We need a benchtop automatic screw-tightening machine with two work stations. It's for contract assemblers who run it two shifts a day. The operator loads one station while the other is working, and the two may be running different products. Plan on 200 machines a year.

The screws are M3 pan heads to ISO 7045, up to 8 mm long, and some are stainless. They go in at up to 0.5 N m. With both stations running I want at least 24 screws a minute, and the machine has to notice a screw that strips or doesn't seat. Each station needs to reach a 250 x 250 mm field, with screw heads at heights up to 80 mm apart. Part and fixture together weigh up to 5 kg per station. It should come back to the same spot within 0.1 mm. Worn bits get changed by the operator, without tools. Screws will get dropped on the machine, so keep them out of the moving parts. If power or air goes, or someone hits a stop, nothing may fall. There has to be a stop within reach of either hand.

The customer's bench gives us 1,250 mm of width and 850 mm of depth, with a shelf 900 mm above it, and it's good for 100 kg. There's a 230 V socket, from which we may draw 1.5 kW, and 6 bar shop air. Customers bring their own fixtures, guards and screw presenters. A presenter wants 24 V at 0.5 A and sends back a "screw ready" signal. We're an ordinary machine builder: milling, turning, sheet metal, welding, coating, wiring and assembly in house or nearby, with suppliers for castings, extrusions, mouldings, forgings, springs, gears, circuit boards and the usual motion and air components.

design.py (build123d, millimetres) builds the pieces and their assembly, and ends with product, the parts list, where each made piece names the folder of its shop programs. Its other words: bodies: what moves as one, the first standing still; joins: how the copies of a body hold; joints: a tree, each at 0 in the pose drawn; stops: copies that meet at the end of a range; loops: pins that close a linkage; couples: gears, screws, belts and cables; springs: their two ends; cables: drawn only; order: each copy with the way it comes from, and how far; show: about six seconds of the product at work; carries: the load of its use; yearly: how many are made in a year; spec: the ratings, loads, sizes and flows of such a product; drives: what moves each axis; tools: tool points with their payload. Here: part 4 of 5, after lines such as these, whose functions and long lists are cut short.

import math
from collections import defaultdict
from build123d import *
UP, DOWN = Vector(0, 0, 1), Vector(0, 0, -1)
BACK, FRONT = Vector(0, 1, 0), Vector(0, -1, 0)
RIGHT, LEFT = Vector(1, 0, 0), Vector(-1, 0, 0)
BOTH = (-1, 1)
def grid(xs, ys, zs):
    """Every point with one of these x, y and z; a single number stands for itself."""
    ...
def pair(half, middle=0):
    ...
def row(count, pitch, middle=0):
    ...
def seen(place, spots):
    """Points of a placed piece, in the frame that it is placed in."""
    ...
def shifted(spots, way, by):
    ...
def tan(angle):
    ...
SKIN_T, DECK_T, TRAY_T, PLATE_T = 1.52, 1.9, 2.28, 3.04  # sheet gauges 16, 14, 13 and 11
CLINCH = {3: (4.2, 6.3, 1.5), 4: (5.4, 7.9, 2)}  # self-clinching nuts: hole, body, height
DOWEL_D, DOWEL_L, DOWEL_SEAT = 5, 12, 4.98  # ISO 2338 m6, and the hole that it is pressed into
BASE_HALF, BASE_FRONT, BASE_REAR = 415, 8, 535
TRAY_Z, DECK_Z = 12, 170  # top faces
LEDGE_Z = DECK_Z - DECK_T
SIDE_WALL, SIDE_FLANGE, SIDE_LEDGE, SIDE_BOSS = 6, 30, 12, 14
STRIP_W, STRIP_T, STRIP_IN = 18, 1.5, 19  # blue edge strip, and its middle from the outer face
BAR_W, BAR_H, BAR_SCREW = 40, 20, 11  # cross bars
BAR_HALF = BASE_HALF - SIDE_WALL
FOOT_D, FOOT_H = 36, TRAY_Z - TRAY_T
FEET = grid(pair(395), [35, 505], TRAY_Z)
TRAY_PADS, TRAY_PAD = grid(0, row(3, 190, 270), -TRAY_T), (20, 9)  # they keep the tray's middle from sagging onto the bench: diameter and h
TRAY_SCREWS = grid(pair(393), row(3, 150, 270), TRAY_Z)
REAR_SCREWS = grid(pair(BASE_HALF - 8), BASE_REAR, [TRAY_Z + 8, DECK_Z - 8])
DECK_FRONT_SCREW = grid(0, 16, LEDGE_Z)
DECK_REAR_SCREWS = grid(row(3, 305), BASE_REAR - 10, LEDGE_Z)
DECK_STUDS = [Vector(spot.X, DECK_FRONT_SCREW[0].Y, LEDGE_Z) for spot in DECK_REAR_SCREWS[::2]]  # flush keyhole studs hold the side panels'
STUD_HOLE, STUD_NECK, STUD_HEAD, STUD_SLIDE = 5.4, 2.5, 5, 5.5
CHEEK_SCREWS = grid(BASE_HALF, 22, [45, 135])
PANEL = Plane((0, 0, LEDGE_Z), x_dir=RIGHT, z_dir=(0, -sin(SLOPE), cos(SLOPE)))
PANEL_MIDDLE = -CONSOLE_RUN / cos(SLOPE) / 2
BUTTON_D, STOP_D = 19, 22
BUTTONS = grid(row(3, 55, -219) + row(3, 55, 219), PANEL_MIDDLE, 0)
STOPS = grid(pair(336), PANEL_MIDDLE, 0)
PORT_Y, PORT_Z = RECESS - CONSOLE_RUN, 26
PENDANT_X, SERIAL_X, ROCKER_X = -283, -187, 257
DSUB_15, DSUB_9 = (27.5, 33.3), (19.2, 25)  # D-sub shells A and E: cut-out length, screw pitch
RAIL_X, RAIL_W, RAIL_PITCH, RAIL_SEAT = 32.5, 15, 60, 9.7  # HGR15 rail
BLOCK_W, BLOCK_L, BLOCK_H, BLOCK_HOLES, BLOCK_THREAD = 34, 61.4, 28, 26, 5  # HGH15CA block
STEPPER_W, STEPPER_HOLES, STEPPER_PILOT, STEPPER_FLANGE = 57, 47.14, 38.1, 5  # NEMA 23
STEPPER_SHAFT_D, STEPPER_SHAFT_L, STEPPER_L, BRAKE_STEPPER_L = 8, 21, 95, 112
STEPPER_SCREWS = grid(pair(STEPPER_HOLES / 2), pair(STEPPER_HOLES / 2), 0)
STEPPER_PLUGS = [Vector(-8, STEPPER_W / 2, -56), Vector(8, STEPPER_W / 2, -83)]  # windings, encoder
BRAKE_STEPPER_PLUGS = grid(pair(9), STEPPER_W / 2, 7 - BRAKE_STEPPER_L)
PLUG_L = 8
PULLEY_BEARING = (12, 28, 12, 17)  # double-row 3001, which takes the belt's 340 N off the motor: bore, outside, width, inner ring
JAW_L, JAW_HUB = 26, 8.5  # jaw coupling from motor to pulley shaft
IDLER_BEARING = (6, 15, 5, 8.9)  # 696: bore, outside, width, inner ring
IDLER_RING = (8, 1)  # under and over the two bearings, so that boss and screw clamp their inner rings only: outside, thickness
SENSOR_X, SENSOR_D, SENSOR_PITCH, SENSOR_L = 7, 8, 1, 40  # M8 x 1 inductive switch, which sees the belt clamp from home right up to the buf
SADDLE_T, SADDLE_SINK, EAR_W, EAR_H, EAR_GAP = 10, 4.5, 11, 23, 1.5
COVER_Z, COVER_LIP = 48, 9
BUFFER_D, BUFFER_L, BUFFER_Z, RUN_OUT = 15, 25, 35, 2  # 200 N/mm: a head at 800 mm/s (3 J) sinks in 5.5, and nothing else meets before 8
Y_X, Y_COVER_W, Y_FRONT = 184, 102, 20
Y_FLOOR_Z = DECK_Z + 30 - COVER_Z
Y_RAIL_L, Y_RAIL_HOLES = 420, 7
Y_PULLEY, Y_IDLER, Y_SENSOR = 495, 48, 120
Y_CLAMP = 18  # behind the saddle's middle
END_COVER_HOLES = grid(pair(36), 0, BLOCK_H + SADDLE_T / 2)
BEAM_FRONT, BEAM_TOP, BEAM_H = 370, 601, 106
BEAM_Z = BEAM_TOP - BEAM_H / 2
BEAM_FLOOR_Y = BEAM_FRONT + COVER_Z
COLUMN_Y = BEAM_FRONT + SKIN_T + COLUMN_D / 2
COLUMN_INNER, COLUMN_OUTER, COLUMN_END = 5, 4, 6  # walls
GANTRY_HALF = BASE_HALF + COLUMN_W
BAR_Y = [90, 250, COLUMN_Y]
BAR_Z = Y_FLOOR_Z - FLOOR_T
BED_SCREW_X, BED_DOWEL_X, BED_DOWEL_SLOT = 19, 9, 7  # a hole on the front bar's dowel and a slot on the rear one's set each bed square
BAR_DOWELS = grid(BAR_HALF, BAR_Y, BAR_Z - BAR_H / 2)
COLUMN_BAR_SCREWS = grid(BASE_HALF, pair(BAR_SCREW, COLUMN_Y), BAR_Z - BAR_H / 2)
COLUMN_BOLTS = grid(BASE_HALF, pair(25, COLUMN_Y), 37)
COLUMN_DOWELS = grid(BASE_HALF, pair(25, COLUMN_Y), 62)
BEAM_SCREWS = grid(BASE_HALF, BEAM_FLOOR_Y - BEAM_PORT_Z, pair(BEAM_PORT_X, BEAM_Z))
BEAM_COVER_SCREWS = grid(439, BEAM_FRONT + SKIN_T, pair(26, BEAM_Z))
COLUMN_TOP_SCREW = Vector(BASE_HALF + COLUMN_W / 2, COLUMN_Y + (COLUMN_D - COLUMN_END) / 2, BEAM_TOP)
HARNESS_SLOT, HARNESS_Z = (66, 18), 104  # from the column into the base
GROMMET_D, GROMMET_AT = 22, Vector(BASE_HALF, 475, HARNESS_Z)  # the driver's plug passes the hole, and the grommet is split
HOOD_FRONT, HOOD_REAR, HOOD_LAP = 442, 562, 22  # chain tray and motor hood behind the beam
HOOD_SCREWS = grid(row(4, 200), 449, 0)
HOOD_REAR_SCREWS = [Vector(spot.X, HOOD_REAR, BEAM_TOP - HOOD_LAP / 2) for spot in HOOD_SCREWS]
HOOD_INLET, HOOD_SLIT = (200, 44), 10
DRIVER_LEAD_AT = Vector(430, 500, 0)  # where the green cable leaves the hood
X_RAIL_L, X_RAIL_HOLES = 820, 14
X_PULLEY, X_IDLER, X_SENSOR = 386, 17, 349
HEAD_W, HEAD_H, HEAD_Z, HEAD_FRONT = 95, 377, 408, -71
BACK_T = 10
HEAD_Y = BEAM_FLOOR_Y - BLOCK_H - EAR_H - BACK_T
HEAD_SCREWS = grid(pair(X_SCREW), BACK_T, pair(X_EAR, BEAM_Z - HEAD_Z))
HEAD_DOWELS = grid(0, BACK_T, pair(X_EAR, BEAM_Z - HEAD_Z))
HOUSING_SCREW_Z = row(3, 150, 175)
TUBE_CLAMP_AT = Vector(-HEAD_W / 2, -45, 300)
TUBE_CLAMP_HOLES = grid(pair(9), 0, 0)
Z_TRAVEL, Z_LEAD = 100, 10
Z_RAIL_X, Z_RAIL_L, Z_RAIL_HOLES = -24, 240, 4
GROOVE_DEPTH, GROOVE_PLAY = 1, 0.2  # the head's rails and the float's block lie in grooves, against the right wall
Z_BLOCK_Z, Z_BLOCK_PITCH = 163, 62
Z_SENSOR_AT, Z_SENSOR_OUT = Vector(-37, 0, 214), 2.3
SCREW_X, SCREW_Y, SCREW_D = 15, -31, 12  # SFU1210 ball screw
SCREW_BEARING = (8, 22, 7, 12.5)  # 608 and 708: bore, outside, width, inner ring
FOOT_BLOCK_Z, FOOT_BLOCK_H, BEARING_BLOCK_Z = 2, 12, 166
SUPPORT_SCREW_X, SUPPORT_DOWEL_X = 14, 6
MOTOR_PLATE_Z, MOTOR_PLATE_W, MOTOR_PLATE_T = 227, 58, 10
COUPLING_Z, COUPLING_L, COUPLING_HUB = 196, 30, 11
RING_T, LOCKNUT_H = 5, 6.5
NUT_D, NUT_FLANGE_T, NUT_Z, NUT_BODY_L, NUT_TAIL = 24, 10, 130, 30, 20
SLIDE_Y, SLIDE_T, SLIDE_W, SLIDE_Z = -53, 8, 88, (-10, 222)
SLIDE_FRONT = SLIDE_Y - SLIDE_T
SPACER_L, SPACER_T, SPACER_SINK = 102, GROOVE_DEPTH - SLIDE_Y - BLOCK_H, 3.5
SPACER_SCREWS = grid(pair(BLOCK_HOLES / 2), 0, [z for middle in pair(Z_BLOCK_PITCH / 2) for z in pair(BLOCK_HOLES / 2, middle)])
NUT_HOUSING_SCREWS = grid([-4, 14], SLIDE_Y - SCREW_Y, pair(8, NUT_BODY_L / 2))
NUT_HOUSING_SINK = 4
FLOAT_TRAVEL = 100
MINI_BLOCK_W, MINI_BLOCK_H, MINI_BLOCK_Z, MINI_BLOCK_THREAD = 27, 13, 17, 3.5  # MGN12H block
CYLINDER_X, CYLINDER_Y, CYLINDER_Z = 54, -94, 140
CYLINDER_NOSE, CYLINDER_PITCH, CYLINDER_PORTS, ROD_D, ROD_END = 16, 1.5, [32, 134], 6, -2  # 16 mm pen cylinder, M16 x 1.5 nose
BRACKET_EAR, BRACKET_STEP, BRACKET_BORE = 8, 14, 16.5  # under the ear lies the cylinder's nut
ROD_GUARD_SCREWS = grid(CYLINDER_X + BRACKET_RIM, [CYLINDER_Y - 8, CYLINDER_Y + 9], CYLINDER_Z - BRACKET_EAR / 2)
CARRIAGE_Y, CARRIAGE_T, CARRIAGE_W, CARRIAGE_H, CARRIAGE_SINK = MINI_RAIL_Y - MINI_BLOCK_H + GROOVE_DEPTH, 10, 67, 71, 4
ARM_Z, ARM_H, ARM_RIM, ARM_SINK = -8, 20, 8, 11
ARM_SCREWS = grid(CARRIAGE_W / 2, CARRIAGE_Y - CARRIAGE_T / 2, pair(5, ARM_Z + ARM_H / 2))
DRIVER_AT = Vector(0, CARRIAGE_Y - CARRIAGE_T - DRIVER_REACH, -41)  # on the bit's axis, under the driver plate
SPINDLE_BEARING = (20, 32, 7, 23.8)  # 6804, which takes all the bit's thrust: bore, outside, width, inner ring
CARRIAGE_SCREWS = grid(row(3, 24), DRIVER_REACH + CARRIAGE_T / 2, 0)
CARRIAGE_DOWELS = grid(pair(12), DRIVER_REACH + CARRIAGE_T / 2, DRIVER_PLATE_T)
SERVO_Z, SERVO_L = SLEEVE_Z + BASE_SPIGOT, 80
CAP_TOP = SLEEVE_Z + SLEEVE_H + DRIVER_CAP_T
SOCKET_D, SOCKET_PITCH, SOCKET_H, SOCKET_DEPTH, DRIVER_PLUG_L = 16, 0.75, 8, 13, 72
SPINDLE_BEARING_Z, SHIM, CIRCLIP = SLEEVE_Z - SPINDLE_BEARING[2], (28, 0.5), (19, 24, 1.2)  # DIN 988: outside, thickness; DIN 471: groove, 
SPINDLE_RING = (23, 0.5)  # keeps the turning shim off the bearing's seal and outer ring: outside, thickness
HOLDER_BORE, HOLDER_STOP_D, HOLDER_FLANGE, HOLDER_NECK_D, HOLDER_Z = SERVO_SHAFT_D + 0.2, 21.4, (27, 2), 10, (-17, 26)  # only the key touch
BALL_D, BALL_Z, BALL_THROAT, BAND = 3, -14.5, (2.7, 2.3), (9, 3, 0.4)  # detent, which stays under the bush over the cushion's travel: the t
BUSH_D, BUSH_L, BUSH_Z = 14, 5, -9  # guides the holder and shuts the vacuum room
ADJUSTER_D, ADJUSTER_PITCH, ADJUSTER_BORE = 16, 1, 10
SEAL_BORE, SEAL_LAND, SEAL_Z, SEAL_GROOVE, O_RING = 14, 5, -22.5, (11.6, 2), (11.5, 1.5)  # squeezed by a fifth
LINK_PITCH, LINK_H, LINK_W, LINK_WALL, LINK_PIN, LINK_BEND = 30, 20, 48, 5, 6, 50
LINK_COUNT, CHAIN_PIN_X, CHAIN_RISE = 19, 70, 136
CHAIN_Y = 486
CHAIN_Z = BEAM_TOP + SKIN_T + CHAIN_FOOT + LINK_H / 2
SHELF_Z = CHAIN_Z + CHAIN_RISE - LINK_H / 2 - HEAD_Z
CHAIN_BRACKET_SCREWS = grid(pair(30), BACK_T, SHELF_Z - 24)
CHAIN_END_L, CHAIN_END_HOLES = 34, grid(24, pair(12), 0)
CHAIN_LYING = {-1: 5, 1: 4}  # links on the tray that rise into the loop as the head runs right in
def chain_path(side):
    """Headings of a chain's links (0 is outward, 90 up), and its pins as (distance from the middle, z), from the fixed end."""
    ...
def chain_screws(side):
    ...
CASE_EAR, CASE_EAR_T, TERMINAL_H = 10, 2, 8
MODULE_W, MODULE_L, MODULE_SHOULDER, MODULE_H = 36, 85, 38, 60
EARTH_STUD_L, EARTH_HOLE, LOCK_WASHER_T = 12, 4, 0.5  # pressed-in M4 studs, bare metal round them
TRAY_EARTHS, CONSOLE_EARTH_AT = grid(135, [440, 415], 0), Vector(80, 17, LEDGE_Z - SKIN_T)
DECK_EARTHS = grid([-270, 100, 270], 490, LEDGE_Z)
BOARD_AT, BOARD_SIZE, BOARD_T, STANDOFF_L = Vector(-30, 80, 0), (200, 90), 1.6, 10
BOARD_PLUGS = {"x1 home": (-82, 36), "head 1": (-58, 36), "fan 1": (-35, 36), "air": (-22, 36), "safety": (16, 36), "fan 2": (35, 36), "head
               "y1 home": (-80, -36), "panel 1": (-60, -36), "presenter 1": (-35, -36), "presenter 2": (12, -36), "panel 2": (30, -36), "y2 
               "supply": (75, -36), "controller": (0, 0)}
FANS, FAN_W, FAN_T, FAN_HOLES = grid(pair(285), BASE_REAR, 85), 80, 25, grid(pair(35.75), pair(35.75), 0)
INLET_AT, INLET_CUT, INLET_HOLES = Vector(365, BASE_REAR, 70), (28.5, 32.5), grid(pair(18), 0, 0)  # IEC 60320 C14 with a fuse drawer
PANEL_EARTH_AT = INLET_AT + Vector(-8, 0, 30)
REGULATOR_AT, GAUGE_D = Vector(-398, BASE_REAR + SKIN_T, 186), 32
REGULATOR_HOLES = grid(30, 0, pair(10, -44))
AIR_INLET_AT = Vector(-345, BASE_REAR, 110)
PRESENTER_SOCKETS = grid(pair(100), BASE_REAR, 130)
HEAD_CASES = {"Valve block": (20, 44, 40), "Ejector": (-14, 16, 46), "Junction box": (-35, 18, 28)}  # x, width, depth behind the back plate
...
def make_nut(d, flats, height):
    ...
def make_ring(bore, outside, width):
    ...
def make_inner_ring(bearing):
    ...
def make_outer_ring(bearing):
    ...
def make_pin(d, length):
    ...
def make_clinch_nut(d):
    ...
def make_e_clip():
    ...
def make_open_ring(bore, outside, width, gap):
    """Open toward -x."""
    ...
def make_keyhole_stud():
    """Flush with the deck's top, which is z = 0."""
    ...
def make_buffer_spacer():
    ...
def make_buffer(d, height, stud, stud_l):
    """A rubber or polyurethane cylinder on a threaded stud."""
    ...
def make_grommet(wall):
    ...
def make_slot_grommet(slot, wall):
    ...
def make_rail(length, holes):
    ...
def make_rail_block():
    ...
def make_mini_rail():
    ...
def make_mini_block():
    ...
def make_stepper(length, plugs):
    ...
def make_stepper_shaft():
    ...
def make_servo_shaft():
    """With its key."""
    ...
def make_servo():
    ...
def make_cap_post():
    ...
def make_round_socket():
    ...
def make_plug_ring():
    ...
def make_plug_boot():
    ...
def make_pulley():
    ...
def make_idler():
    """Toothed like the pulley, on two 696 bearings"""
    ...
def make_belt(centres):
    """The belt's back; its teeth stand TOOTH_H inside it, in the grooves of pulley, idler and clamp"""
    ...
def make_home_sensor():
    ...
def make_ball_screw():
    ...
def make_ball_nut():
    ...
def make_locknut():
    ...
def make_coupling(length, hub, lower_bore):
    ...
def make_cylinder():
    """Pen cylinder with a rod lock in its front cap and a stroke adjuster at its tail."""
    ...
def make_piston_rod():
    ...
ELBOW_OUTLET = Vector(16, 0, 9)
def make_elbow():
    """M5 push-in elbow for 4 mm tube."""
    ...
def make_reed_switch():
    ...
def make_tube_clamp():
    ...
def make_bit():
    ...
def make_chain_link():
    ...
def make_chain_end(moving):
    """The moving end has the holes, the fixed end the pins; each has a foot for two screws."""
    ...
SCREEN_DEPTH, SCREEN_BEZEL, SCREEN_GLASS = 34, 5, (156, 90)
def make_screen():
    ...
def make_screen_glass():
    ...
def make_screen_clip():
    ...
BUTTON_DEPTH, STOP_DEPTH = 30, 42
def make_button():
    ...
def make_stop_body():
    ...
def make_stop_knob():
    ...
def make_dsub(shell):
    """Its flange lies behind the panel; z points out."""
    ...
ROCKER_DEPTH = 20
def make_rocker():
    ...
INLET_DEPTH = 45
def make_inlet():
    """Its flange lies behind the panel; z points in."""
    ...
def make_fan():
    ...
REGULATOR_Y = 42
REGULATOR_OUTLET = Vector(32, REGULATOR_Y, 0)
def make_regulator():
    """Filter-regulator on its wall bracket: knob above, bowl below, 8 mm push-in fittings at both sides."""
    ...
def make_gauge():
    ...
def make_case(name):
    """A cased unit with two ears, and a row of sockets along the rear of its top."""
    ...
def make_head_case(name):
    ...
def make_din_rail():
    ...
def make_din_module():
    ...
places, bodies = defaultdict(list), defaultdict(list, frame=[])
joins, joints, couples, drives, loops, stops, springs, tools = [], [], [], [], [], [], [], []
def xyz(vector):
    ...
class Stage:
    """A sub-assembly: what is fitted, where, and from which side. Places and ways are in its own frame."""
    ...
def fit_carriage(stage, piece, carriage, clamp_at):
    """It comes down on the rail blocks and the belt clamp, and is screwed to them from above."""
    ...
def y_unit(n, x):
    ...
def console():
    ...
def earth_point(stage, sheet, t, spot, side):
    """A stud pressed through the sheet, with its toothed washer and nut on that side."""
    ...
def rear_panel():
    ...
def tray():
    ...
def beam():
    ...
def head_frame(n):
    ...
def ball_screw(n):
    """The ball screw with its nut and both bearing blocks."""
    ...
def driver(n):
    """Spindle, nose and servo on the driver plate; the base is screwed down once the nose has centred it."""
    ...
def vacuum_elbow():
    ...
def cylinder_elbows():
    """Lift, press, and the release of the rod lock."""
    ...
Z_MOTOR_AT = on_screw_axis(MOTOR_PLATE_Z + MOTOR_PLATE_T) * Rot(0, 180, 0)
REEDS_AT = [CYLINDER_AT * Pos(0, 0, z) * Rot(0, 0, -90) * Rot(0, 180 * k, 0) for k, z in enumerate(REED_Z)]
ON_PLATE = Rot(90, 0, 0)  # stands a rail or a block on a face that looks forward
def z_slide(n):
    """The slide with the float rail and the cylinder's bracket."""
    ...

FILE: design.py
def head(n):
    fixed, turning, sliding, floating = f"x{n}", f"z{n} screw", f"z{n}", f"float{n}"
    group = Stage(head_frame(n), fixed)
    plate = group.fit("Back plate")
    group.dowels(plate, HEAD_DOWELS, BACK)
    group.dowels(plate, all_support_holes(SUPPORT_DOWEL_X), FRONT)
    group.fit("Z rail", Pos(Z_RAIL_X, GROOVE_DEPTH, Z_RAIL_L / 2) * ON_PLATE, FRONT)
    group.screws("Cap screw M4x16", grid(Z_RAIL_X, GROOVE_DEPTH - RAIL_SEAT, row(Z_RAIL_HOLES, RAIL_PITCH, Z_RAIL_L / 2)), FRONT)
    for z in pair(Z_BLOCK_PITCH / 2, Z_BLOCK_Z):
        group.fit("Rail block", Pos(Z_RAIL_X, GROOVE_DEPTH, z) * ON_PLATE, UP, Z_RAIL_L + BLOCK_L - z, sliding)
    spindle, screw = ball_screw(n)
    group.take(f"z{n} ball screw", spindle, FRONT, 60)
    group.fit("Motor plate", on_screw_axis(MOTOR_PLATE_Z), FRONT, 70)
    group.screws("Cap screw M4x12", shifted(all_support_holes(SUPPORT_SCREW_X), BACK, BACK_T - SADDLE_SINK), BACK)
    coupling = group.fit("Coupling", on_screw_axis(COUPLING_Z), UP, 50, turning)
    case, shaft = group.put([group.copy("Brake stepper motor", Z_MOTOR_AT), group.copy("Brake stepper shaft", Z_MOTOR_AT, turning)], UP, 165)
    joins.extend([[coupling, screw, "clamp"], [coupling, shaft, "clamp"]])
    group.screws("Cap screw M4x12", seen(Z_MOTOR_AT * Pos(0, 0, -STEPPER_FLANGE), STEPPER_SCREWS), UP)
    group.fit("Home sensor", facing(Z_SENSOR_AT + FRONT * Z_SENSOR_OUT, FRONT), BACK, 20)
    group.fit("Thin nut M8x1", facing(Z_SENSOR_AT + BACK * BACK_T, BACK), BACK, 30)

    group.fit("Z spacer", Pos(Z_RAIL_X, SLIDE_Y, Z_BLOCK_Z), FRONT, body=sliding)
    group.take(f"z{n} slide", z_slide(n), FRONT, 40)
    group.screws("Cap screw M4x35", seen(Pos(Z_RAIL_X, SLIDE_FRONT + SPACER_SINK, Z_BLOCK_Z), SPACER_SCREWS), FRONT, sliding)
    group.screws("Cap screw M4x10", seen(on_screw_axis(NUT_Z), shifted(NUT_HOUSING_SCREWS, FRONT, SLIDE_T - NUT_HOUSING_SINK)), FRONT, sliding)
    carriage = Stage(group.frame, floating)
    carriage.dowels(carriage.fit("Driver carriage", CARRIAGE_AT), seen(Pos(DRIVER_AT), CARRIAGE_DOWELS), DOWN)
    group.take(f"float {n} carriage", carriage, FRONT)
    group.screws("Cap screw M3x8", shifted(carriage_block_screws(), BACK, CARRIAGE_SINK), FRONT, floating)
    barrel, rod = group.copy("Cylinder", CYLINDER_AT, sliding), group.copy("Piston rod", CYLINDER_AT, floating)
    group.put([barrel, rod, *[group.copy("Reed switch", place, sliding) for place in REEDS_AT]], UP, 150)
    group.fit("Cylinder nut", CYLINDER_AT * facing(DOWN * BRACKET_EAR, DOWN), DOWN, CYLINDER_Z, sliding)
    group.fit("Thin nut M6", ARM_AT * Pos(0, 0, ARM_H), DOWN, 20, floating)
    group.fit("Rod arm", ARM_AT, DOWN, 20, floating)  # the rod is turned into it
    group.screws("Cap screw M4x25", shifted(ARM_SCREWS, RIGHT, CYLINDER_X + ARM_RIM - ARM_SINK - CARRIAGE_W / 2), RIGHT, floating)
    group.fit("Rod guard", CYLINDER_AT, RIGHT, body=sliding)
    group.screws("Button screw M3x6", shifted(ROD_GUARD_SCREWS, RIGHT, SKIN_T), RIGHT, sliding)
    for place, side in zip(cylinder_elbows(), (FRONT, FRONT, BACK)):
        group.fit("Elbow", place, side, 6, sliding)
    group.take(f"driver {n}", driver(n), [DOWN * DOWEL_L, FRONT * 40])
    group.screws("Cap screw M4x20", seen(Pos(DRIVER_AT), CARRIAGE_SCREWS), DOWN, floating)

    for name, (x, width, depth) in HEAD_CASES.items():
        group.fit(name, Pos(x, BACK_T, HEAD_CASE_Z), BACK)
        group.screws("Button screw M3x8", shifted(head_case_holes(name), BACK, CASE_EAR_T), BACK)
    shelf, housing, clamp = Stage(group.frame, fixed), Stage(group.frame, fixed), Pos(TUBE_CLAMP_AT) * Rot(0, -90, 0)
    arm = shelf.fit(("Left chain bracket", "Right chain bracket")[n - 1], Pos(0, BACK_T, SHELF_Z))
    shelf.clinch(3, arm, shifted(shelf_holes(BOTH[n - 1]), DOWN, PLATE_T), DOWN)
    group.take(f"shelf {n}", shelf, BACK, 40)
    group.screws("Button screw M4x10", shifted(CHAIN_BRACKET_SCREWS, BACK, PLATE_T), BACK)
    housing.clinch(3, housing.fit("Z housing"), seen(clamp * Pos(0, 0, -SKIN_T), TUBE_CLAMP_HOLES), RIGHT)
    group.take(f"housing {n}", housing, UP, HEAD_H + 10)
    for side in BOTH:
        group.screws("Button screw M3x6", grid(side * HEAD_W / 2, BACK_T / 2, HOUSING_SCREW_Z), RIGHT * side)
    group.fit("Tube clamp", clamp, LEFT)
    group.screws("Cap screw M3x12", seen(clamp * Pos(0, 0, 9), TUBE_CLAMP_HOLES), LEFT)

    group.joint(sliding, "slide", fixed, Vector(Z_RAIL_X, -RAIL_W / 2, Z_BLOCK_Z), UP, range=[-Z_TRAVEL, 0])
    group.joint(turning, "hinge", fixed, Vector(SCREW_X, SCREW_Y, BEARING_BLOCK_Z), UP)
    group.joint(floating, "slide", sliding, Vector(0, SLIDE_FRONT, MINI_BLOCK_Z), UP, range=[0, FLOAT_TRAVEL])
    drives.append({"joint": sliding, "by": [case, shaft], "rated": 250, "peak": 680, "speed": 300, "brake": True})  # 0.45 N m at 1800 rpm and 1.2 standing, 90% efficient
    drives.append({"joint": floating, "by": [barrel, rod], "rated": 86, "peak": 103, "speed": 300, "brake": True})  # lifting, at 0.5 and 0.6 MPa; it presses with 50 N
    return group


def link_place(side, pin, heading):
    return Pos(side * pin[0], CHAIN_Y, pin[1]) * Rot(0, 0, 90 - 90 * side) * Rot(0, -heading, 0)


def chain_links(n):
    """Body and place of each link; those that never leave the tray are hinged like the rest, but count as frame"""
    side = BOTH[n - 1]
    headings, pins = chain_path(side)
    resting = headings.count(0) - CHAIN_LYING[side]
    return [("frame" if k < resting else f"chain {n} link {k + 1}", link_place(side, pins[k], headings[k])) for k in range(LINK_COUNT)]


def fit_chain(stage, n):
    side = BOTH[n - 1]
    headings, pins = chain_path(side)
    last = stage.fit("Chain fixed end", link_place(side, pins[0], 0) * Pos(-CHAIN_END_L, 0, 0), UP)
    stage.screws("Button screw M3x8", shifted(chain_screws(side), UP, CHAIN_Z - LINK_H / 2 + 2), UP)
    end = link_place(side, pins[-1], 180)
    stage.fit("Chain moving end", end, UP, body=f"x{n}")
    stage.screws("Button screw M3x8", seen(end * Pos(0, 0, LINK_H / 2 - 2), CHAIN_END_HOLES), UP, f"x{n}")
    links, lying = chain_links(n), headings.count(0)
    for body, place in links:
        link = stage.copy("Chain link", place, body)
        stage.steps.append({"put": [link], "in_place": "opened"})  # the chain is bought made up, and laid in one piece
        if body == "frame":
            joins.append([link, last, "linked"])
        last = link
    for (before, _), (body, place) in zip(links, links[1:lying]):  # the lower run is hinged on from the tray
        if body != "frame":
            stage.joint(body, "hinge", before, place.position, FRONT * side, range=[0, LINK_BEND], limp=True)
    links, headings = links + [(f"x{n}", end)], headings + [180]
    for k in range(LINK_COUNT, lying, -1):
        bent = headings[k] - headings[k - 1]
        stage.joint(links[k - 1][0], "hinge", links[k][0], links[k][1].position, BACK * side, range=[-12 - bent, LINK_BEND - bent], limp=True)
    loops.append({"between": [links[lying - 1][0], links[lying][0]], "at": xyz(links[lying][1].position), "axis": [0, 1, 0]})


def deck_panel_group(piece, place, earth, stud=None):
    group = Stage()
    panel = group.fit(piece, place)
    earth_point(group, panel, DECK_T, earth, DOWN)
    if stud:
        joins.append([group.fit("Keyhole stud", Pos(stud + UP * DECK_T), UP, 8), panel, "press"])
    return group


def machine():
    main = Stage()
    flip = Pos(-2 * BASE_HALF, 0, 0)

    def on(side, spots):
        return spots if side > 0 else mirrored(spots)

    sides = {-1: main.fit("Left side", flip * SIDE_AT)}
    for y, dowel in zip(BAR_Y, BAR_DOWELS):
        bar = Stage()
        host = bar.fit("Cross bar", Pos(0, y, BAR_Z))
        for side in BOTH:
            bar.dowels(host, on(side, [dowel]), RIGHT * side, SIDE_WALL - 1)
        if y != BAR_Y[1]:
            bar.dowels(host, grid(pair(Y_X, BED_DOWEL_X), y, BAR_Z), UP)
        main.take(f"cross bar at {round(y)}", bar, RIGHT)
    sides[1] = main.fit("Right side", SIDE_AT, RIGHT, 60)
    for side in BOTH:
        out = RIGHT * side
        main.screws("Button screw M8x20", grid(side * BASE_HALF, [y for middle in BAR_Y[:2] for y in pair(BAR_SCREW, middle)], BAR_Z - BAR_H / 2), out)
        main.dowels(sides[side], on(side, COLUMN_DOWELS), out)
        joins.append([main.fit("Wall grommet", facing(on(side, [GROMMET_AT])[0], out), out, 12), sides[side], "snap"])

    saddles = []
    for n, x in enumerate(pair(Y_X), 1):
        unit, saddle = y_unit(n, x)
        saddles.append((Stage(unit.frame), saddle))
        main.take(f"y{n} unit", unit, UP, 160)
        main.screws("Button screw M5x16", grid(pair(BED_SCREW_X, x), BAR_Y, Y_FLOOR_Z), UP)

    for side in BOTH:  # the beam goes onto the left column by its dowels, the right column onto the dowels of beam and base; then the screws
        out = RIGHT * side
        column = main.fit("Right column", COLUMN_AT, out) if side > 0 else main.fit("Left column", flip * COLUMN_AT, out)
        for piece, spots in (("Button screw M8x25", COLUMN_BAR_SCREWS), ("Button screw M8x20", COLUMN_BOLTS)):
            main.fit(piece, [facing(spot, out) for spot in on(side, shifted(spots, RIGHT, COLUMN_INNER))], out, 60)
        main.fit("Nut M8", [facing(spot, -out) for spot in on(side, shifted(COLUMN_BOLTS, LEFT, SIDE_WALL))], -out, 15)
        slot = Plane((side * BAR_HALF, COLUMN_Y, HARNESS_Z), x_dir=BACK, z_dir=-out).location
        joins.append([main.fit("Harness grommet", slot, -out, 16), column, "snap"])
        if side < 0:
            main.take("beam", beam(), RIGHT, 20)
        main.fit("Button screw M8x20", [facing(spot, out) for spot in on(side, shifted(BEAM_SCREWS, RIGHT, COLUMN_INNER))], out, 55)
        main.fit("Buffer", facing((side * BASE_HALF, BEAM_FLOOR_Y - BUFFER_Z, BEAM_Z), -out), -out, 8)
    main.take("console", console(), FRONT, 80)
    main.take("rear panel", rear_panel(), BACK, 80)
    main.screws("Button screw M4x10", shifted(REAR_SCREWS, BACK, SKIN_T), BACK)
    main.put([main.copy("Regulator", Pos(REGULATOR_AT)), main.copy("Gauge", facing(REGULATOR_AT + BACK * (REGULATOR_Y - 20), FRONT))], BACK)
    main.screws("Button screw M4x6", seen(Pos(REGULATOR_AT + BACK * 2), REGULATOR_HOLES), BACK)
    for side in BOTH:
        main.screws("Button screw M4x8", on(side, shifted(CHEEK_SCREWS, RIGHT, SKIN_T)), RIGHT * side)
    main.take("tray", tray(), DOWN, 100)
    main.fit("Lock washer", [facing(spot, DOWN) for spot in shifted(TRAY_SCREWS, DOWN, TRAY_T)], DOWN, 5)  # their teeth earth both sides
    main.screws("Button screw M4x8", shifted(TRAY_SCREWS, DOWN, TRAY_T + LOCK_WASHER_T), DOWN)
    main.fit("Foot", [facing(spot + DOWN * TRAY_T, DOWN) for spot in FEET], DOWN, 15)
    main.take("deck", deck_panel_group("Deck", Pos(0, 0, LEDGE_Z), DECK_EARTHS[1]), UP, 60)
    for n, (place, earth, stud) in enumerate(zip((Pos(0, 0, DECK_Z) * Rot(0, 180, 0), Pos(0, 0, LEDGE_Z)), DECK_EARTHS[::2], DECK_STUDS), 1):
        main.take(f"side deck {n}", deck_panel_group("Side deck", place, earth, stud), [FRONT * STUD_SLIDE, UP * 60])
    main.screws("Button screw M4x6", shifted(DECK_FRONT_SCREW + DECK_REAR_SCREWS, UP, DECK_T), UP)
    for side in BOTH:
        joins.append([main.fit("Edge strip", Pos(side * (BASE_HALF - STRIP_IN), BASE_FRONT, DECK_Z), UP, 5), sides[side], "glue"])
    for n, (unit, saddle) in enumerate(saddles, 1):
        unit.steps = main.steps
        fit_carriage(unit, "Y saddle", saddle, Y_CLAMP)
        unit.fit("Y cover", Pos(0, (Y_FRONT + BASE_REAR) / 2, COVER_Z), UP)
        unit.screws("Button screw M4x10", shifted(END_COVER_HOLES, BACK, Y_FRONT), FRONT)
        unit.screws("Button screw M4x10", shifted(END_COVER_HOLES, BACK, BASE_REAR), BACK)

    for n in (1, 2):
        main.take(f"head {n}", head(n), FRONT, 220)
        main.screws("Cap screw M5x30", seen(head_frame(n), shifted(HEAD_SCREWS, BACK, EAR_H)), BACK, f"x{n}")
    main.fit("Beam cover", Pos(0, BEAM_FRONT, BEAM_Z), RIGHT, 2 * GANTRY_HALF + 10)
    main.screws("Button screw M4x8", shifted(BEAM_COVER_SCREWS + mirrored(BEAM_COVER_SCREWS), FRONT, SKIN_T), FRONT)
    top = Stage()
    sheet = top.fit("Chain tray", Pos(0, HOOD_REAR, BEAM_Z))
    top.clinch(3, sheet, shifted(chain_screws(-1) + chain_screws(1), UP, BEAM_TOP), DOWN)
    top.clinch(4, sheet, shifted(HOOD_REAR_SCREWS, FRONT, 2 * SKIN_T), FRONT)
    joins.append([top.fit("Hood grommet", Pos(0, CHAIN_Y, BEAM_TOP + SKIN_T), UP, 10), sheet, "snap"])
    main.take("chain tray", top, BACK, 200)
    main.screws("Button screw M4x6", shifted(HOOD_SCREWS, UP, BEAM_TOP + SKIN_T), UP)
    main.screws("Button screw M3x6", shifted([COLUMN_TOP_SCREW] + mirrored([COLUMN_TOP_SCREW]), UP, SKIN_T), UP)
    for n in (1, 2):
        fit_chain(main, n)
    hood, floor = main.fit("Beam hood", Pos(0, HOOD_REAR, BEAM_Z), BACK, 130), BEAM_TOP - BEAM_H - SKIN_T
    main.screws("Button screw M4x6", shifted(HOOD_SCREWS, UP, floor), DOWN)
    main.screws("Button screw M4x8", HOOD_REAR_SCREWS, BACK)
    for side in BOTH:
        joins.append([main.fit("Sheet grommet", facing(on(side, [DRIVER_LEAD_AT + UP * floor])[0], DOWN), DOWN, 10), hood, "snap"])
    return main.steps


order = machine()


# ======================================== Cables and tubes ========================================
# Rails:
#   230 V, 6 A: mains inlet (filter, fuse) > breaker > mains switch > both supplies.
#   Earth: from the inlet to the studs on rear panel and tray; from the tray to both supplies, console and the three deck panels, and by toothed washers to the sides.
#   48 V, 21 A: motor supply > two contactors in series > inrush limiter > two fused power blocks > six stepper drives (7 A peak) and two servo drives (20 A peak).
#   24 V, 4 A: logic supply > controller (and through it the screen and the pendant), IO board, safety relay, two presenter sockets (0.5 A each).
#   Safe 24 V, 0.7 A: the safety relay's contacts > both contactor coils, the dump valve, and by the IO board all six valve coils on the heads.
#   Air, 0.5 MPa: regulator > dump valve > manifold > one valve block on each head > float cylinder (0.25 MPa down, which keeps the bit's
#     thrust near 70 N and under the cushion's preload; full pressure up), the release of its rod lock, and ejector > nose.
# Motors: each stepper has a winding and an encoder cable to its own drive; the Z brakes take two cores of the winding cable, from the
#   drives' brake outputs (24 V, which comes with the step cable), and close when the 48 V goes.
#   Each spindle has one green cable, windings and encoder, to its servo drive.
#   Each drive takes step and direction, or its torque, from the controller.
# Stops: both mushrooms lie in series on both channels of the safety relay, which takes away the safe 24 V. The contactors cut the 48 V and
#   the Z brakes close; the dump valve vents the air, the 5/3 valves centre and vent both ends of the floats, and the rod locks close, as they
#   also do when the air fails. Nothing is lifted or driven; the locks hold one way only, so a hand can push a driver up.
#   The relay comes back only on a reset button's second contact, and only if both contactors' mirror contacts and the dump valve's
#   position switch show that they had dropped; the air returns by soft start, and the controller waits for a homing run.
# IO board, inputs: four X and Y home sensors, six buttons, the pressure switch, the relay's state, "screw ready" from two presenters, and by each
#   head's signal cable and junction box its Z home sensor, two reed switches (screw seated; driver up, without which X and Y stand still) and
#   vacuum switch. Outputs: float down, float up and suction on each head. It also feeds both fans.

GREEN, BLUE, GREY, DARK, EARTH = "#2f9a48 plastic", "#3a7ac8 plastic", "grey plastic", "black rubber", "#9ac02a plastic"
CLEAR_TUBE = "#e8ecee plastic"
BEND = 3.1  # least bend radius, in diameters
LANES = [74, 81, 88, 95, 102, 109, 116]  # heights at which the wiring crosses the base, under the cross bars
cables = []


def rounded(corners, radius):
    """Points and directions along straight runs with rounded corners; a corner is a point of the frame, or (body, point)."""
    owners, spots = zip(*[corner if isinstance(corner, tuple) else ("frame", corner) for corner in corners])
    ways = [(b - a).normalized() for a, b in zip(spots, spots[1:])]
    runs = [(b - a).length for a, b in zip(spots, spots[1:])]
    wanted = [0] + [radius * tan(u.get_angle(v) / 2) for u, v in zip(ways, ways[1:])] + [0]
    share = [min(1, run / max(a + b, 1)) for run, a, b in zip(runs, wanted, wanted[1:])]
    marks = [(owners[0], spots[0], ways[0])]
    for k in range(1, len(spots) - 1):
        cut = wanted[k] * min(share[k - 1], share[k])
        marks += [(owners[k], spots[k] - ways[k - 1] * cut, ways[k - 1]), (owners[k], spots[k] + ways[k] * cut, ways[k])]
    return marks + [(owners[-1], spots[-1], ways[-1])]


def cable(d, finish, marks):
    kept = [mark for mark, after in zip(marks, marks[1:]) if (mark[1] - after[1]).length > 1] + marks[-1:]
    cables.append({"d": d, "finish": finish, "through": [[body, xyz(spot), xyz(way)] for body, spot, way in kept]})


def wire(d, finish, *corners):
    cable(d, finish, rounded(corners, BEND * d))


def level(spot, z):
    return Vector(spot.X, spot.Y, z)


def hop(d, finish, start, end, lane, *by):
    """From one upright terminal to another, by way of some (x, y) in its lane."""
    z = LANES[lane]
    wire(d, finish, start, level(start, z), *[Vector(x, y, z) for x, y in by], level(end, z), end)


def terminals(name, k=0):
    return seen(places[name][k], case_terminals(name))


def module_terminal(name, x, end, k=0):
    return seen(places[name][k], [Vector(x, end * 33, MODULE_SHOULDER)])[0]


def board_plug(name):
    return seen(places["IO board"][0], [Vector(*BOARD_PLUGS[name], BOARD_T)])[0]


def from_panel(spot, depth, lead):
    """The rear of something on the sloped panel, and a point straight behind it."""
    return seen(PANEL.location, [spot + DOWN * depth, spot + DOWN * (depth + lead)])


def into_base(d, finish, corners, end, lane):
    """From the console, or from a part that faces sideways, up into a lane and down onto a terminal."""
    wire(d, finish, *corners, level(corners[-1], LANES[lane]), level(end, LANES[lane]), end)

def wire_supplies():
    inlet, rocker = INLET_AT + FRONT * INLET_DEPTH, Vector(ROCKER_X, PORT_Y + ROCKER_DEPTH, PORT_Z)
    motor, logic, control = terminals("Motor supply"), terminals("Logic supply"), terminals("Controller")
    stud, bond = shifted(TRAY_EARTHS, UP, TRAY_Z + EARTH_STUD_L - TRAY_T)
    into_base(6, DARK, [inlet + DOWN * 3, inlet + DOWN * 3 + FRONT * 42], module_terminal("Breaker", 8, -1), 5)
    into_base(3, EARTH, [inlet + Vector(8, 0, 5), inlet + Vector(8, -28, 5), Vector(300, 455, 75)], stud, 3)
    tag, tip = inlet + Vector(-8, 0, 5), PANEL_EARTH_AT + FRONT * (EARTH_STUD_L - SKIN_T)
    wire(3, EARTH, tag, tag + FRONT * 14, level(tag + FRONT * 14, tip.Z), tip)
    hop(3, EARTH, stud, motor[2], 1)
    hop(3, EARTH, stud, logic[4], 0)
    hop(3, EARTH, bond, CONSOLE_EARTH_AT + DOWN * (EARTH_STUD_L - SKIN_T), 6)
    for spot in DECK_EARTHS:
        hop(3, EARTH, bond, spot + DOWN * (EARTH_STUD_L - DECK_T), 6, (spot.X, 440))
    into_base(6, DARK, [rocker + RIGHT * 7, rocker + Vector(7, 120, 0)], module_terminal("Breaker", -8, -1), 6)
    into_base(6, DARK, [rocker + LEFT * 7, rocker + Vector(-7, 100, 0)], logic[0], 2)
    hop(6, DARK, logic[1], motor[3], 4)
    hop(7, DARK, motor[0], module_terminal("Contactor", 0, -1), 2)
    hop(7, DARK, module_terminal("Contactor", -10, 1), module_terminal("Contactor", 10, 1, 1), 2)
    hop(7, DARK, module_terminal("Contactor", -10, -1, 1), module_terminal("Inrush limiter", 10, -1), 2)
    hop(4, GREY, logic[2], board_plug("supply"), 0)
    hop(4, GREY, logic[3], control[8], 1)
    hop(4, GREY, logic[3], module_terminal("Safety relay", 14, -1), 3)
    hop(7, GREY, control[6], board_plug("controller"), 1)
    into_base(6, GREY, from_panel(Vector(40, PANEL_MIDDLE, 0), SCREEN_DEPTH, 25) + [Vector(40, 15, 55)], control[7], 3)
    for x, k in ((PENDANT_X, 4), (SERIAL_X, 5)):
        port = Vector(x, PORT_Y + TRAY_T + 12, PORT_Z)
        into_base(5, GREY, [port, port + BACK * 110], control[k], k - 3)

    for side, channel in zip(BOTH, (-14, -7)):  # the stop circuit
        into_base(4, DARK, from_panel(STOPS[side > 0], STOP_DEPTH, 16) + [Vector(side * 365, 30, 63)], module_terminal("Safety relay", channel, -1), 5)
    first, second = (from_panel(spot + FRONT * 5, STOP_DEPTH, 30) for spot in STOPS)
    wire(4, DARK, *first, *second[::-1])
    for k, x in enumerate((14, 5)):  # coil and mirror contact
        hop(3, DARK, module_terminal("Safety relay", x, 1), module_terminal("Contactor", 12 - 24 * k, 1, k), k)
    hop(4, GREY, module_terminal("Safety relay", -5, 1), board_plug("safety"), 4)

    manifold, dump, outlet = terminals("Air manifold"), terminals("Dump valve"), REGULATOR_AT + REGULATOR_OUTLET
    hop(4, DARK, module_terminal("Safety relay", -14, 1), dump[2], 1, (-125, 448), (-240, 448))
    wire(8, BLUE, outlet, outlet + RIGHT * 45, Vector(outlet.X + 45, outlet.Y + 25, 150), Vector(AIR_INLET_AT.X, outlet.Y + 25, AIR_INLET_AT.Z),
         Vector(AIR_INLET_AT.X, 490, AIR_INLET_AT.Z), level(dump[0], AIR_INLET_AT.Z), dump[0])
    hop(8, BLUE, dump[1], manifold[0], 3)
    hop(3, GREY, manifold[2], board_plug("air"), 0)
    for n, spot in enumerate(shifted(PRESENTER_SOCKETS, FRONT, SOCKET_DEPTH - SKIN_T), 1):
        for d, end, x in ((3, board_plug(f"presenter {n}"), -3), (4, logic[2], 3)):
            start = spot + RIGHT * x
            wire(d, GREY, start, start + FRONT * 45, Vector(start.X, 440, LANES[5]), level(end, LANES[5]), end)


def wire_station(n):
    """Power, signals and the Y axis of one station; returns its drives' terminals."""
    side = BOTH[n - 1]
    drive = {axis: terminals("Stepper drive", 3 * (n - 1) + k)[::side] for k, axis in enumerate("yxz")}
    drive["spindle"] = terminals("Servo drive", n - 1)[::side]
    block, control = terminals("Power block", n - 1), terminals("Controller")[::-side]
    hop(7, DARK, module_terminal("Inrush limiter", 10 * side, 1), block[4], 4, (side * 110, 470))
    for k, ends in enumerate(drive.values()):
        hop(5, DARK, block[k], ends[0], 0)
        hop(5, GREY, control[k], ends[1], 2)

    motor = places["Stepper motor"][n - 1]
    for spot, d, end, lane, lead in zip(STEPPER_PLUGS, (6, 5), drive["y"][2:], (6, 3), (30, 17)):
        plug = seen(motor, [spot + BACK * PLUG_L])[0]
        turn = [plug, plug + FRONT * lead]
        if d == 6:
            wire(d, DARK, *turn, Vector(plug.X, 330, LANES[lane]), level(end, LANES[lane]), end)
        else:
            into_base(d, GREY, turn, end, lane)
    tail = seen(places["Home sensor"][n - 1], [DOWN * SENSOR_L])[0]
    wire(3, GREY, tail, level(tail, LANES[2]), level(board_plug(f"y{n} home"), LANES[2]), board_plug(f"y{n} home"))
    fan = FANS[n - 1] + Vector(-side * 36, -FAN_T, 24)
    wire(3, DARK, fan, fan + FRONT * 70, level(board_plug(f"fan {n}"), fan.Z), board_plug(f"fan {n}"))
    buttons = sorted((spot for spot in BUTTONS if spot.X * side > 0), key=lambda spot: abs(spot.X))
    into_base(4, GREY, from_panel(buttons[0] + LEFT * side * 3, BUTTON_DEPTH, 20) + [Vector(side * 150, -15, 45), Vector(side * 110, 10, 45)], board_plug(f"panel {n}"), 0)
    reset = from_panel(buttons[-1] + RIGHT * side * 3, BUTTON_DEPTH, 20) + [Vector(side * 365, 20, 52)]
    into_base(3, DARK, reset, module_terminal("Safety relay", 7 * (n - 1), -1), 4)
    for a, b in zip(buttons, buttons[1:]):
        wire(3, GREY, *from_panel(a + RIGHT * side * 3, BUTTON_DEPTH, 14), *from_panel(b + LEFT * side * 3, BUTTON_DEPTH, 14)[::-1])
    return drive


def up_the_column(side, start, k, x, z):
    """From a terminal through place k of the slot, up the column at x, to where it turns out of the window at z."""
    y = row(7, 8, COLUMN_Y)[k]
    return [start, level(start, HARNESS_Z), Vector(side * 372, y, HARNESS_Z), Vector(side * x, y, HARNESS_Z), Vector(side * x, y, z)]


def through_chain(n, y, z):
    """Along the hood at height z, up through the chain tray, and from link to link to the head."""
    side, across = BOTH[n - 1], y - CHAIN_Y
    lead = [Vector(side * 70, y, z), Vector(side * 70, y, CHAIN_Z), Vector(side * 105, y, CHAIN_Z)]
    marks = []
    for body, place in chain_links(n):
        middle, ahead = seen(place, grid([LINK_PITCH / 2, LINK_PITCH], side * across, 0))
        marks.append((body, middle, (ahead - middle).normalized()))
    return lead, marks


def wire_gantry(n, drive):
    side, fixed, sliding, floating = BOTH[n - 1], f"x{n}", f"z{n}", f"float{n}"

    def head(x, y, z, body=fixed):
        return body, seen(head_frame(n), [Vector(x, y, z)])[0]

    motor = places["Stepper motor"][n + 1]
    for k, (spot, d, finish) in enumerate(zip(STEPPER_PLUGS, (6, 5), (DARK, GREY))):
        plug = seen(motor, [spot + BACK * PLUG_L])[0]
        wire(d, finish, *up_the_column(side, drive["x"][2 + k], 1 - k, 441.5, plug.Z), Vector(side * 441.5, plug.Y, plug.Z), plug)
    tail = seen(places["Home sensor"][n + 1], [DOWN * SENSOR_L])[0]
    wire(3, GREY, *up_the_column(side, board_plug(f"x{n} home"), 2, 428, 517), Vector(side * 428, 468, 517), Vector(tail.X, 468, 517), Vector(tail.X, 468, tail.Z), tail)

    lane_y, chain_top = row(5, 7, CHAIN_Y), SHELF_Z + LINK_H / 2
    lane = [y - HEAD_Y for y in lane_y]
    valve, ejector, box = (HEAD_CASES[name] for name in ("Valve block", "Ejector", "Junction box"))
    plugs = sorted(seen(Z_MOTOR_AT, shifted(BRAKE_STEPPER_PLUGS, BACK, PLUG_L)), key=lambda spot: -side * spot.X)
    into_head = [(6, DARK, drive["z"][2], [head(plugs[0].X, lane[0], chain_top), head(*plugs[0])]),
                 (5, GREY, drive["z"][3], [head(plugs[1].X, lane[1], chain_top), head(*plugs[1])]),
                 (5, GREY, board_plug(f"head {n}"), [head(-15, lane[2], chain_top), head(-15, lane[2], 275), head(box[0], 75, 275), head(box[0], BACK_T + box[2], 275)]),
                 (6, BLUE, terminals("Air manifold")[2 * n - 1], [head(15, lane[3], chain_top), head(15, lane[3], 255), head(15, BACK_T + valve[2], 255)])]
    for k, (d, finish, start, ends) in enumerate(into_head):
        x, z = (433, 428, 440, 435)[k], (502, 510)[k % 2]
        lead, links = through_chain(n, lane_y[k], z)
        rise = up_the_column(side, start, (6, 4, 5, 3)[k], x, z) + [Vector(side * x, lane_y[k], z)]
        cable(d, finish, rounded(rise + lead, BEND * d) + links + rounded([head(side * 50, lane[k], chain_top)] + ends, BEND * d))

    lead, links = through_chain(n, lane_y[4], 514)
    start, wall, hood = drive["spindle"][2], Vector(side * GROMMET_AT.X, GROMMET_AT.Y, GROMMET_AT.Z), Vector(side * DRIVER_LEAD_AT.X, DRIVER_LEAD_AT.Y, 0)
    inside = [start, level(start, wall.Z), wall + LEFT * side * 50, wall + RIGHT * side * 24, wall + Vector(side * 24, 0, 90), Vector(side * GREEN_SWAY[side], 475, 290),
              level(hood, 440), level(hood, 514)]
    plug = DRIVER_AT + UP * (CAP_TOP + SOCKET_H + DRIVER_PLUG_L - 6)
    arch = [head(0, lane[4], SHELF_Z - 14)] + [head(*spot, body) for body, spot in zip([fixed] * 3 + [sliding] + [floating], GREEN_ARCH[side])] + [head(*plug, floating)]
    cable(7, GREEN, rounded(inside + lead, 22) + links + rounded([head(side * 50, lane[4], chain_top), head(0, lane[4], chain_top), arch[0]], 22) + rounded(arch, 60))
    leads = grid(0, 0, [SERVO_Z + SERVO_L, CAP_TOP - SOCKET_DEPTH])  # from the servo to its socket
    wire(4, DARK, *[head(*(DRIVER_AT + spot), floating) for spot in leads])

    top, rear = HEAD_CASE_Z + HEAD_CASE_H / 2, BACK_T + box[2]
    tail = Z_SENSOR_AT + BACK * (SENSOR_L - Z_SENSOR_OUT)
    wire(3, GREY, head(*tail), head(tail.X, 50, tail.Z), head(tail.X, 50, 252), head(tail.X, rear, 252))
    for x, y, rise in ((ejector[0], 22, 10), (valve[0] - 11, 28, 16), (valve[0] + 11, 34, 20)):
        wire(3, DARK, head(box[0], y, top), head(box[0], y, top + rise), head(x, y, top + rise), head(x, y, top))
    for reed, way, (x, y, bow, z) in zip(REEDS_AT, (UP, DOWN), REED_BOWS):
        lead = seen(reed, [Vector(0, 11, 17)])[0]
        turn = lead + way * 12
        wire(3, DARK, head(*lead, sliding), head(*turn, sliding), head(x, y, turn.Z, sliding), head(x, y + 20, bow), head(x, 5, z), head(x, 80, z), head(box[0], 80, z), head(box[0], rear, z))
    for elbow, (*carried, bow), z in zip(cylinder_elbows(), TUBE_BOWS, (267, 279, 255)):
        corners = [head(*spot, sliding) for spot in seen(elbow, [ELBOW_OUTLET]) + carried]
        cable(4, DARK, rounded(corners + [head(*bow), head(56, 0, z), head(56, 32, z), head(valve[0] + valve[1] / 2, 32, z)], 20))
    wire(4, BLUE, head(12, BACK_T + valve[2], 279), head(12, 70, 279), head(ejector[0], 70, 279), head(ejector[0], BACK_T + ejector[2], 279))
    port, clip = seen(Pos(DRIVER_AT) * vacuum_elbow(), [ELBOW_OUTLET])[0], TUBE_CLAMP_AT + LEFT * 5
    wire(4, CLEAR_TUBE, head(ejector[0], BACK_T + ejector[2], 252), head(ejector[0], 70, 252), head(clip.X, 70, 252), head(clip.X, 15, 252), head(clip.X, -15, clip.Z), head(clip.X, clip.Y - 30, clip.Z),
         head(-53, -195, 275), head(-50, -195, 60, sliding), head(-48, -85, port.Z, floating), head(port.X, -85, port.Z, floating), head(*port, floating))


REED_BOWS = [(66, -66, 335, 264), (62, -50, 345, 270)]  # x, y and height of each lead's bow, and its height behind the head
TUBE_BOWS = [[(65, -112.5, 194), (73, -100, 204), (73, -84, 208), (58, -58, 220), (58, -52, 405)],  # lift, press, lock; the bows give the Z slide its stroke
             [(54, -112.5, 305), (64, -112, 345), (61, -85, 348), (56, -25, 348)],
             [(54, -74, 185), (53, -66, 215), (53, -50, 375)]]
GREEN_SWAY = {-1: 420, 1: 432}  # where the green cables hang beside the columns
GREEN_ARCH = {-1: [(0, 143, 270), (72, 100, 215), (72, -20, 262), (71, -155, 315), (0, DRIVER_AT.Y, 275)],  # from shelf to plug; dressed close, to clear the other head
              1: [(0, 143, 245), (-56, 100, 222), (-56, -20, 228), (-56, -130, 250), (0, DRIVER_AT.Y, 235)]}

wire_supplies()
for station in (1, 2):
    wire_gantry(station, wire_station(station))


# ======================================== Assembly ========================================

def copies(piece, shape):
    return [place * shape for place in places[piece]]


if __name__ == "__main__":
    assembly = Compound(children=[
        *copies("Left side", make_left_side()),  # Left side
        *copies("Cross bar", make_cross_bar()),  # Cross bar
        *copies("Right side", make_right_side()),  # Right side
        *copies("Dowel", make_pin(DOWEL_D, DOWEL_L)),  # Dowel
        *copies("Left column", make_left_column()),  # Left column
        *copies("Nut M8", make_nut(8, 13, 6.8)),  # Nut M8
        *copies("Wall grommet", make_grommet(SIDE_WALL)),  # Wall grommet
        *copies("Harness grommet", make_slot_grommet(HARNESS_SLOT, SIDE_WALL + COLUMN_INNER)),  # Harness grommet
        *copies("Right column", make_right_column()),  # Right column
        *copies("Y bed", make_y_bed()),  # Y bed
        *copies("Y rail", make_rail(Y_RAIL_L, Y_RAIL_HOLES)),  # Y rail
        *copies("Rail block", make_rail_block()),  # Rail block
        *copies("Stepper motor", make_stepper(STEPPER_L, STEPPER_PLUGS)),  # Stepper motor
        *copies("Stepper shaft", make_stepper_shaft()),  # Stepper shaft
        *copies("Pulley housing", make_pulley_housing()),  # Pulley housing
        *copies("Pulley shaft", make_pulley_shaft()),  # Pulley shaft
        *copies("Inner ring 3001", make_inner_ring(PULLEY_BEARING)),  # Inner ring 3001
        *copies("Outer ring 3001", make_outer_ring(PULLEY_BEARING)),  # Outer ring 3001
        *copies("Jaw coupling", make_coupling(JAW_L, JAW_HUB, STEPPER_SHAFT_D)),  # Jaw coupling
        *copies("Pulley", make_pulley()),  # Pulley
        *copies("Home sensor", make_home_sensor()),  # Home sensor
        *copies("Thin nut M8x1", make_nut(8, 13, 4)),  # Thin nut M8x1
        *copies("Jack block", make_jack_block()),  # Jack block
        *copies("Tension block", make_tension_block()),  # Tension block
        *copies("Idler", make_idler()),  # Idler
        *copies("Inner ring 696", make_inner_ring(IDLER_BEARING)),  # Inner ring 696
        *copies("Outer ring 696", make_outer_ring(IDLER_BEARING)),  # Outer ring 696
        *copies("Idler ring", make_ring(IDLER_BEARING[0], *IDLER_RING)),  # Idler ring
        *copies("Y belt", make_belt(Y_PULLEY - Y_IDLER)),  # Y belt
        *copies("Y saddle", make_y_saddle()),  # Y saddle
        *copies("Belt clamp", make_belt_clamp()),  # Belt clamp
        *copies("Belt keeper", make_belt_keeper()),  # Belt keeper
        *copies("Y end block", make_y_end_block()),  # Y end block
        *copies("Buffer spacer", make_buffer_spacer()),  # Buffer spacer
        *copies("Buffer", make_buffer(BUFFER_D, BUFFER_L, 4, 5)),  # Buffer
        *copies("Console face", make_console_face()),  # Console face
        *copies("Left cheek", make_left_cheek()),  # Left cheek
        *copies("Right cheek", make_right_cheek()),  # Right cheek
        *copies("Clinch nut M4", make_clinch_nut(4)),  # Clinch nut M4
        *copies("Earth stud", make_pin(4, EARTH_STUD_L)),  # Earth stud
        *copies("Lock washer", make_ring(4.3, 8, LOCK_WASHER_T)),  # Lock washer
        *copies("Nut M4", make_nut(4, 7, 3.2)),  # Nut M4
        *copies("Screen", make_screen()),  # Screen
        *copies("Screen glass", make_screen_glass()),  # Screen glass
        *copies("Screen clip", make_screen_clip()),  # Screen clip
        *copies("Button", make_button()),  # Button
        *copies("Button nut", make_nut(BUTTON_D, 22, 3)),  # Button nut
        *copies("Stop switch", make_stop_body()),  # Stop switch
        *copies("Stop knob", make_stop_knob()),  # Stop knob
        *copies("Stop nut", make_nut(STOP_D, 27, 4)),  # Stop nut
        *copies("Rear panel", make_rear_panel()),  # Rear panel
        *copies("Fan", make_fan()),  # Fan
        *copies("Mains inlet", make_inlet()),  # Mains inlet
        *copies("Sheet grommet", make_grommet(SKIN_T)),  # Sheet grommet
        *copies("Presenter socket", make_round_socket()),  # Presenter socket
        *copies("Regulator", make_regulator()),  # Regulator
        *copies("Gauge", make_gauge()),  # Gauge
        *copies("Tray", make_tray()),  # Tray
        *copies("Tray pad", make_pin(*TRAY_PAD)),  # Tray pad
        *copies("Standoff M3x10", make_ring(3, CLINCH[3][0], STANDOFF_L)),  # Standoff M3x10
        *copies("IO board", make_io_board()),  # IO board
        *copies("Stepper drive", make_case("Stepper drive")),  # Stepper drive
        *copies("Servo drive", make_case("Servo drive")),  # Servo drive
        *copies("Motor supply", make_case("Motor supply")),  # Motor supply
        *copies("Logic supply", make_case("Logic supply")),  # Logic supply
        *copies("Controller", make_case("Controller")),  # Controller
        *copies("Power block", make_case("Power block")),  # Power block
        *copies("Air manifold", make_case("Air manifold")),  # Air manifold
        *copies("Dump valve", make_case("Dump valve")),  # Dump valve
        *copies("DIN rail", make_din_rail()),  # DIN rail
        *copies("Safety relay", make_din_module()),  # Safety relay
        *copies("Contactor", make_din_module()),  # Contactor
        *copies("Inrush limiter", make_din_module()),  # Inrush limiter
        *copies("Breaker", make_din_module()),  # Breaker
        *copies("Pendant port", make_dsub(DSUB_15)),  # Pendant port
        *copies("Serial port", make_dsub(DSUB_9)),  # Serial port
        *copies("Mains switch", make_rocker()),  # Mains switch
        *copies("Foot", make_buffer(FOOT_D, FOOT_H, 6, 10)),  # Foot
        *copies("Deck", make_deck()),  # Deck
        *copies("Side deck", make_side_deck()),  # Side deck
        *copies("Keyhole stud", make_keyhole_stud()),  # Keyhole stud
        *copies("Edge strip", make_edge_strip()),  # Edge strip
        *copies("Y cover", make_y_cover()),  # Y cover
        *copies("Beam", make_beam()),  # Beam
        *copies("X rail", make_rail(X_RAIL_L, X_RAIL_HOLES)),  # X rail
        *copies("Stop bridge", make_stop_bridge()),  # Stop bridge
        *copies("X belt", make_belt(X_PULLEY - X_IDLER)),  # X belt
        *copies("X carriage", make_x_carriage()),  # X carriage
        *copies("Back plate", make_back_plate()),  # Back plate
        *copies("Z rail", make_rail(Z_RAIL_L, Z_RAIL_HOLES)),  # Z rail
        *copies("Ball screw", make_ball_screw()),  # Ball screw
        *copies("Ball nut", make_ball_nut()),  # Ball nut
        *copies("Nut housing", make_nut_housing()),  # Nut housing
        *copies("Bearing block", make_bearing_block()),  # Bearing block
        *copies("Buffer ring", make_ring(14, 24, RING_T)),  # Buffer ring
        *copies("Inner ring 708", make_inner_ring(SCREW_BEARING)),  # Inner ring 708
        *copies("Outer ring 708", make_outer_ring(SCREW_BEARING)),  # Outer ring 708
        *copies("Bearing retainer", make_bearing_retainer()),  # Bearing retainer
        *copies("Locknut", make_locknut()),  # Locknut
        *copies("Foot block", make_foot_block()),  # Foot block
        *copies("Inner ring 608", make_inner_ring(SCREW_BEARING)),  # Inner ring 608
        *copies("Outer ring 608", make_outer_ring(SCREW_BEARING)),  # Outer ring 608
        *copies("E-clip", make_e_clip()),  # E-clip
        *copies("Motor plate", make_motor_plate()),  # Motor plate
        *copies("Coupling", make_coupling(COUPLING_L, COUPLING_HUB, 6)),  # Coupling
        *copies("Brake stepper motor", make_stepper(BRAKE_STEPPER_L, BRAKE_STEPPER_PLUGS)),  # Brake stepper motor
        *copies("Brake stepper shaft", make_stepper_shaft()),  # Brake stepper shaft
        *copies("Z spacer", make_z_spacer()),  # Z spacer
        *copies("Z slide", make_z_slide()),  # Z slide
        *copies("Cylinder bracket", make_cylinder_bracket()),  # Cylinder bracket
        *copies("Float rail", make_mini_rail()),  # Float rail
        *copies("Float block", make_mini_block()),  # Float block
        *copies("Driver carriage", make_driver_carriage()),  # Driver carriage
        *copies("Cylinder", make_cylinder()),  # Cylinder
        *copies("Piston rod", make_piston_rod()),  # Piston rod
        *copies("Reed switch", make_reed_switch()),  # Reed switch
        *copies("Cylinder nut", make_nut(CYLINDER_NOSE, 22, 6)),  # Cylinder nut
        *copies("Thin nut M6", make_nut(6, 10, 3)),  # Thin nut M6
        *copies("Rod arm", make_rod_arm()),  # Rod arm
        *copies("Rod guard", make_rod_guard()),  # Rod guard
        *copies("Elbow", make_elbow()),  # Elbow
        *copies("Driver plate", make_driver_plate()),  # Driver plate
        *copies("Driver base", make_driver_base()),  # Driver base
        *copies("Servo motor", make_servo()),  # Servo motor
        *copies("Servo shaft", make_servo_shaft()),  # Servo shaft
        *copies("Bit holder", make_bit_holder()),  # Bit holder
        *copies("Detent ball", Sphere(BALL_D / 2)),  # Detent ball
        *copies("Detent band", make_open_ring(BAND[0], BAND[0] + 2 * BAND[2], BAND[1], 5)),  # Detent band
        *copies("Cushion spring", make_cushion_spring()),  # Cushion spring
        *copies("Shim", make_ring(SPINDLE_BEARING[0], *SHIM)),  # Shim
        *copies("Spindle ring", make_ring(SPINDLE_BEARING[0], *SPINDLE_RING)),  # Spindle ring
        *copies("Inner ring 6804", make_inner_ring(SPINDLE_BEARING)),  # Inner ring 6804
        *copies("Outer ring 6804", make_outer_ring(SPINDLE_BEARING)),  # Outer ring 6804
        *copies("Circlip", make_open_ring(*CIRCLIP, 4)),  # Circlip
        *copies("Bush", make_ring(HOLDER_NECK_D, BUSH_D, BUSH_L)),  # Bush
        *copies("Bit", make_bit()),  # Bit
        *copies("Cap post", make_cap_post()),  # Cap post
        *copies("Driver sleeve", make_driver_sleeve()),  # Driver sleeve
        *copies("Driver cap", make_driver_cap()),  # Driver cap
        *copies("Driver socket", make_round_socket()),  # Driver socket
        *copies("Socket nut", make_nut(SOCKET_D, 19, 3)),  # Socket nut
        *copies("Plug ring", make_plug_ring()),  # Plug ring
        *copies("Plug boot", make_plug_boot()),  # Plug boot
        *copies("Nose body", make_nose_body()),  # Nose body
        *copies("Vacuum elbow", make_elbow()),  # Vacuum elbow
        *copies("Sleeve spring", make_sleeve_spring()),  # Sleeve spring
        *copies("Vacuum sleeve", make_vacuum_sleeve()),  # Vacuum sleeve
        *copies("Nose adjuster", make_nose_adjuster()),  # Nose adjuster
        *copies("Adjuster nut", make_nut(ADJUSTER_D, 20, 4)),  # Adjuster nut
        *copies("O-ring", Torus(sum(O_RING) / 2, O_RING[1] / 2)),  # O-ring
        *copies("Valve block", make_head_case("Valve block")),  # Valve block
        *copies("Ejector", make_head_case("Ejector")),  # Ejector
        *copies("Junction box", make_head_case("Junction box")),  # Junction box
        *copies("Left chain bracket", make_left_chain_bracket()),  # Left chain bracket
        *copies("Clinch nut M3", make_clinch_nut(3)),  # Clinch nut M3
        *copies("Z housing", make_z_housing()),  # Z housing
        *copies("Tube clamp", make_tube_clamp()),  # Tube clamp
        *copies("Right chain bracket", make_right_chain_bracket()),  # Right chain bracket
        *copies("Beam cover", make_beam_cover()),  # Beam cover
        *copies("Chain tray", make_chain_tray()),  # Chain tray
        *copies("Beam hood", make_beam_hood()),  # Beam hood
        *copies("Hood grommet", make_slot_grommet(HOOD_INLET, SKIN_T)),  # Hood grommet
        *copies("Chain fixed end", make_chain_end(False)),  # Chain fixed end
        *copies("Chain moving end", make_chain_end(True)),  # Chain moving end
        *copies("Chain link", make_chain_link()),  # Chain link
        *copies("Button screw M3x6", make_screw("ISO7380", 3, 6)),  # Button screw M3x6
        *copies("Button screw M3x8", make_screw("ISO7380", 3, 8)),  # Button screw M3x8
        *copies("Button screw M3x12", make_screw("ISO7380", 3, 12)),  # Button screw M3x12
        *copies("Button screw M4x6", make_screw("ISO7380", 4, 6)),  # Button screw M4x6
        *copies("Button screw M4x8", make_screw("ISO7380", 4, 8)),  # Button screw M4x8
        *copies("Button screw M4x10", make_screw("ISO7380", 4, 10)),  # Button screw M4x10
        *copies("Button screw M4x12", make_screw("ISO7380", 4, 12)),  # Button screw M4x12
        *copies("Button screw M4x16", make_screw("ISO7380", 4, 16)),  # Button screw M4x16
        *copies("Button screw M4x30", make_screw("ISO7380", 4, 30)),  # Button screw M4x30
        *copies("Button screw M5x16", make_screw("ISO7380", 5, 16)),  # Button screw M5x16
        *copies("Button screw M6x20", make_screw("ISO7380", 6, 20)),  # Button screw M6x20
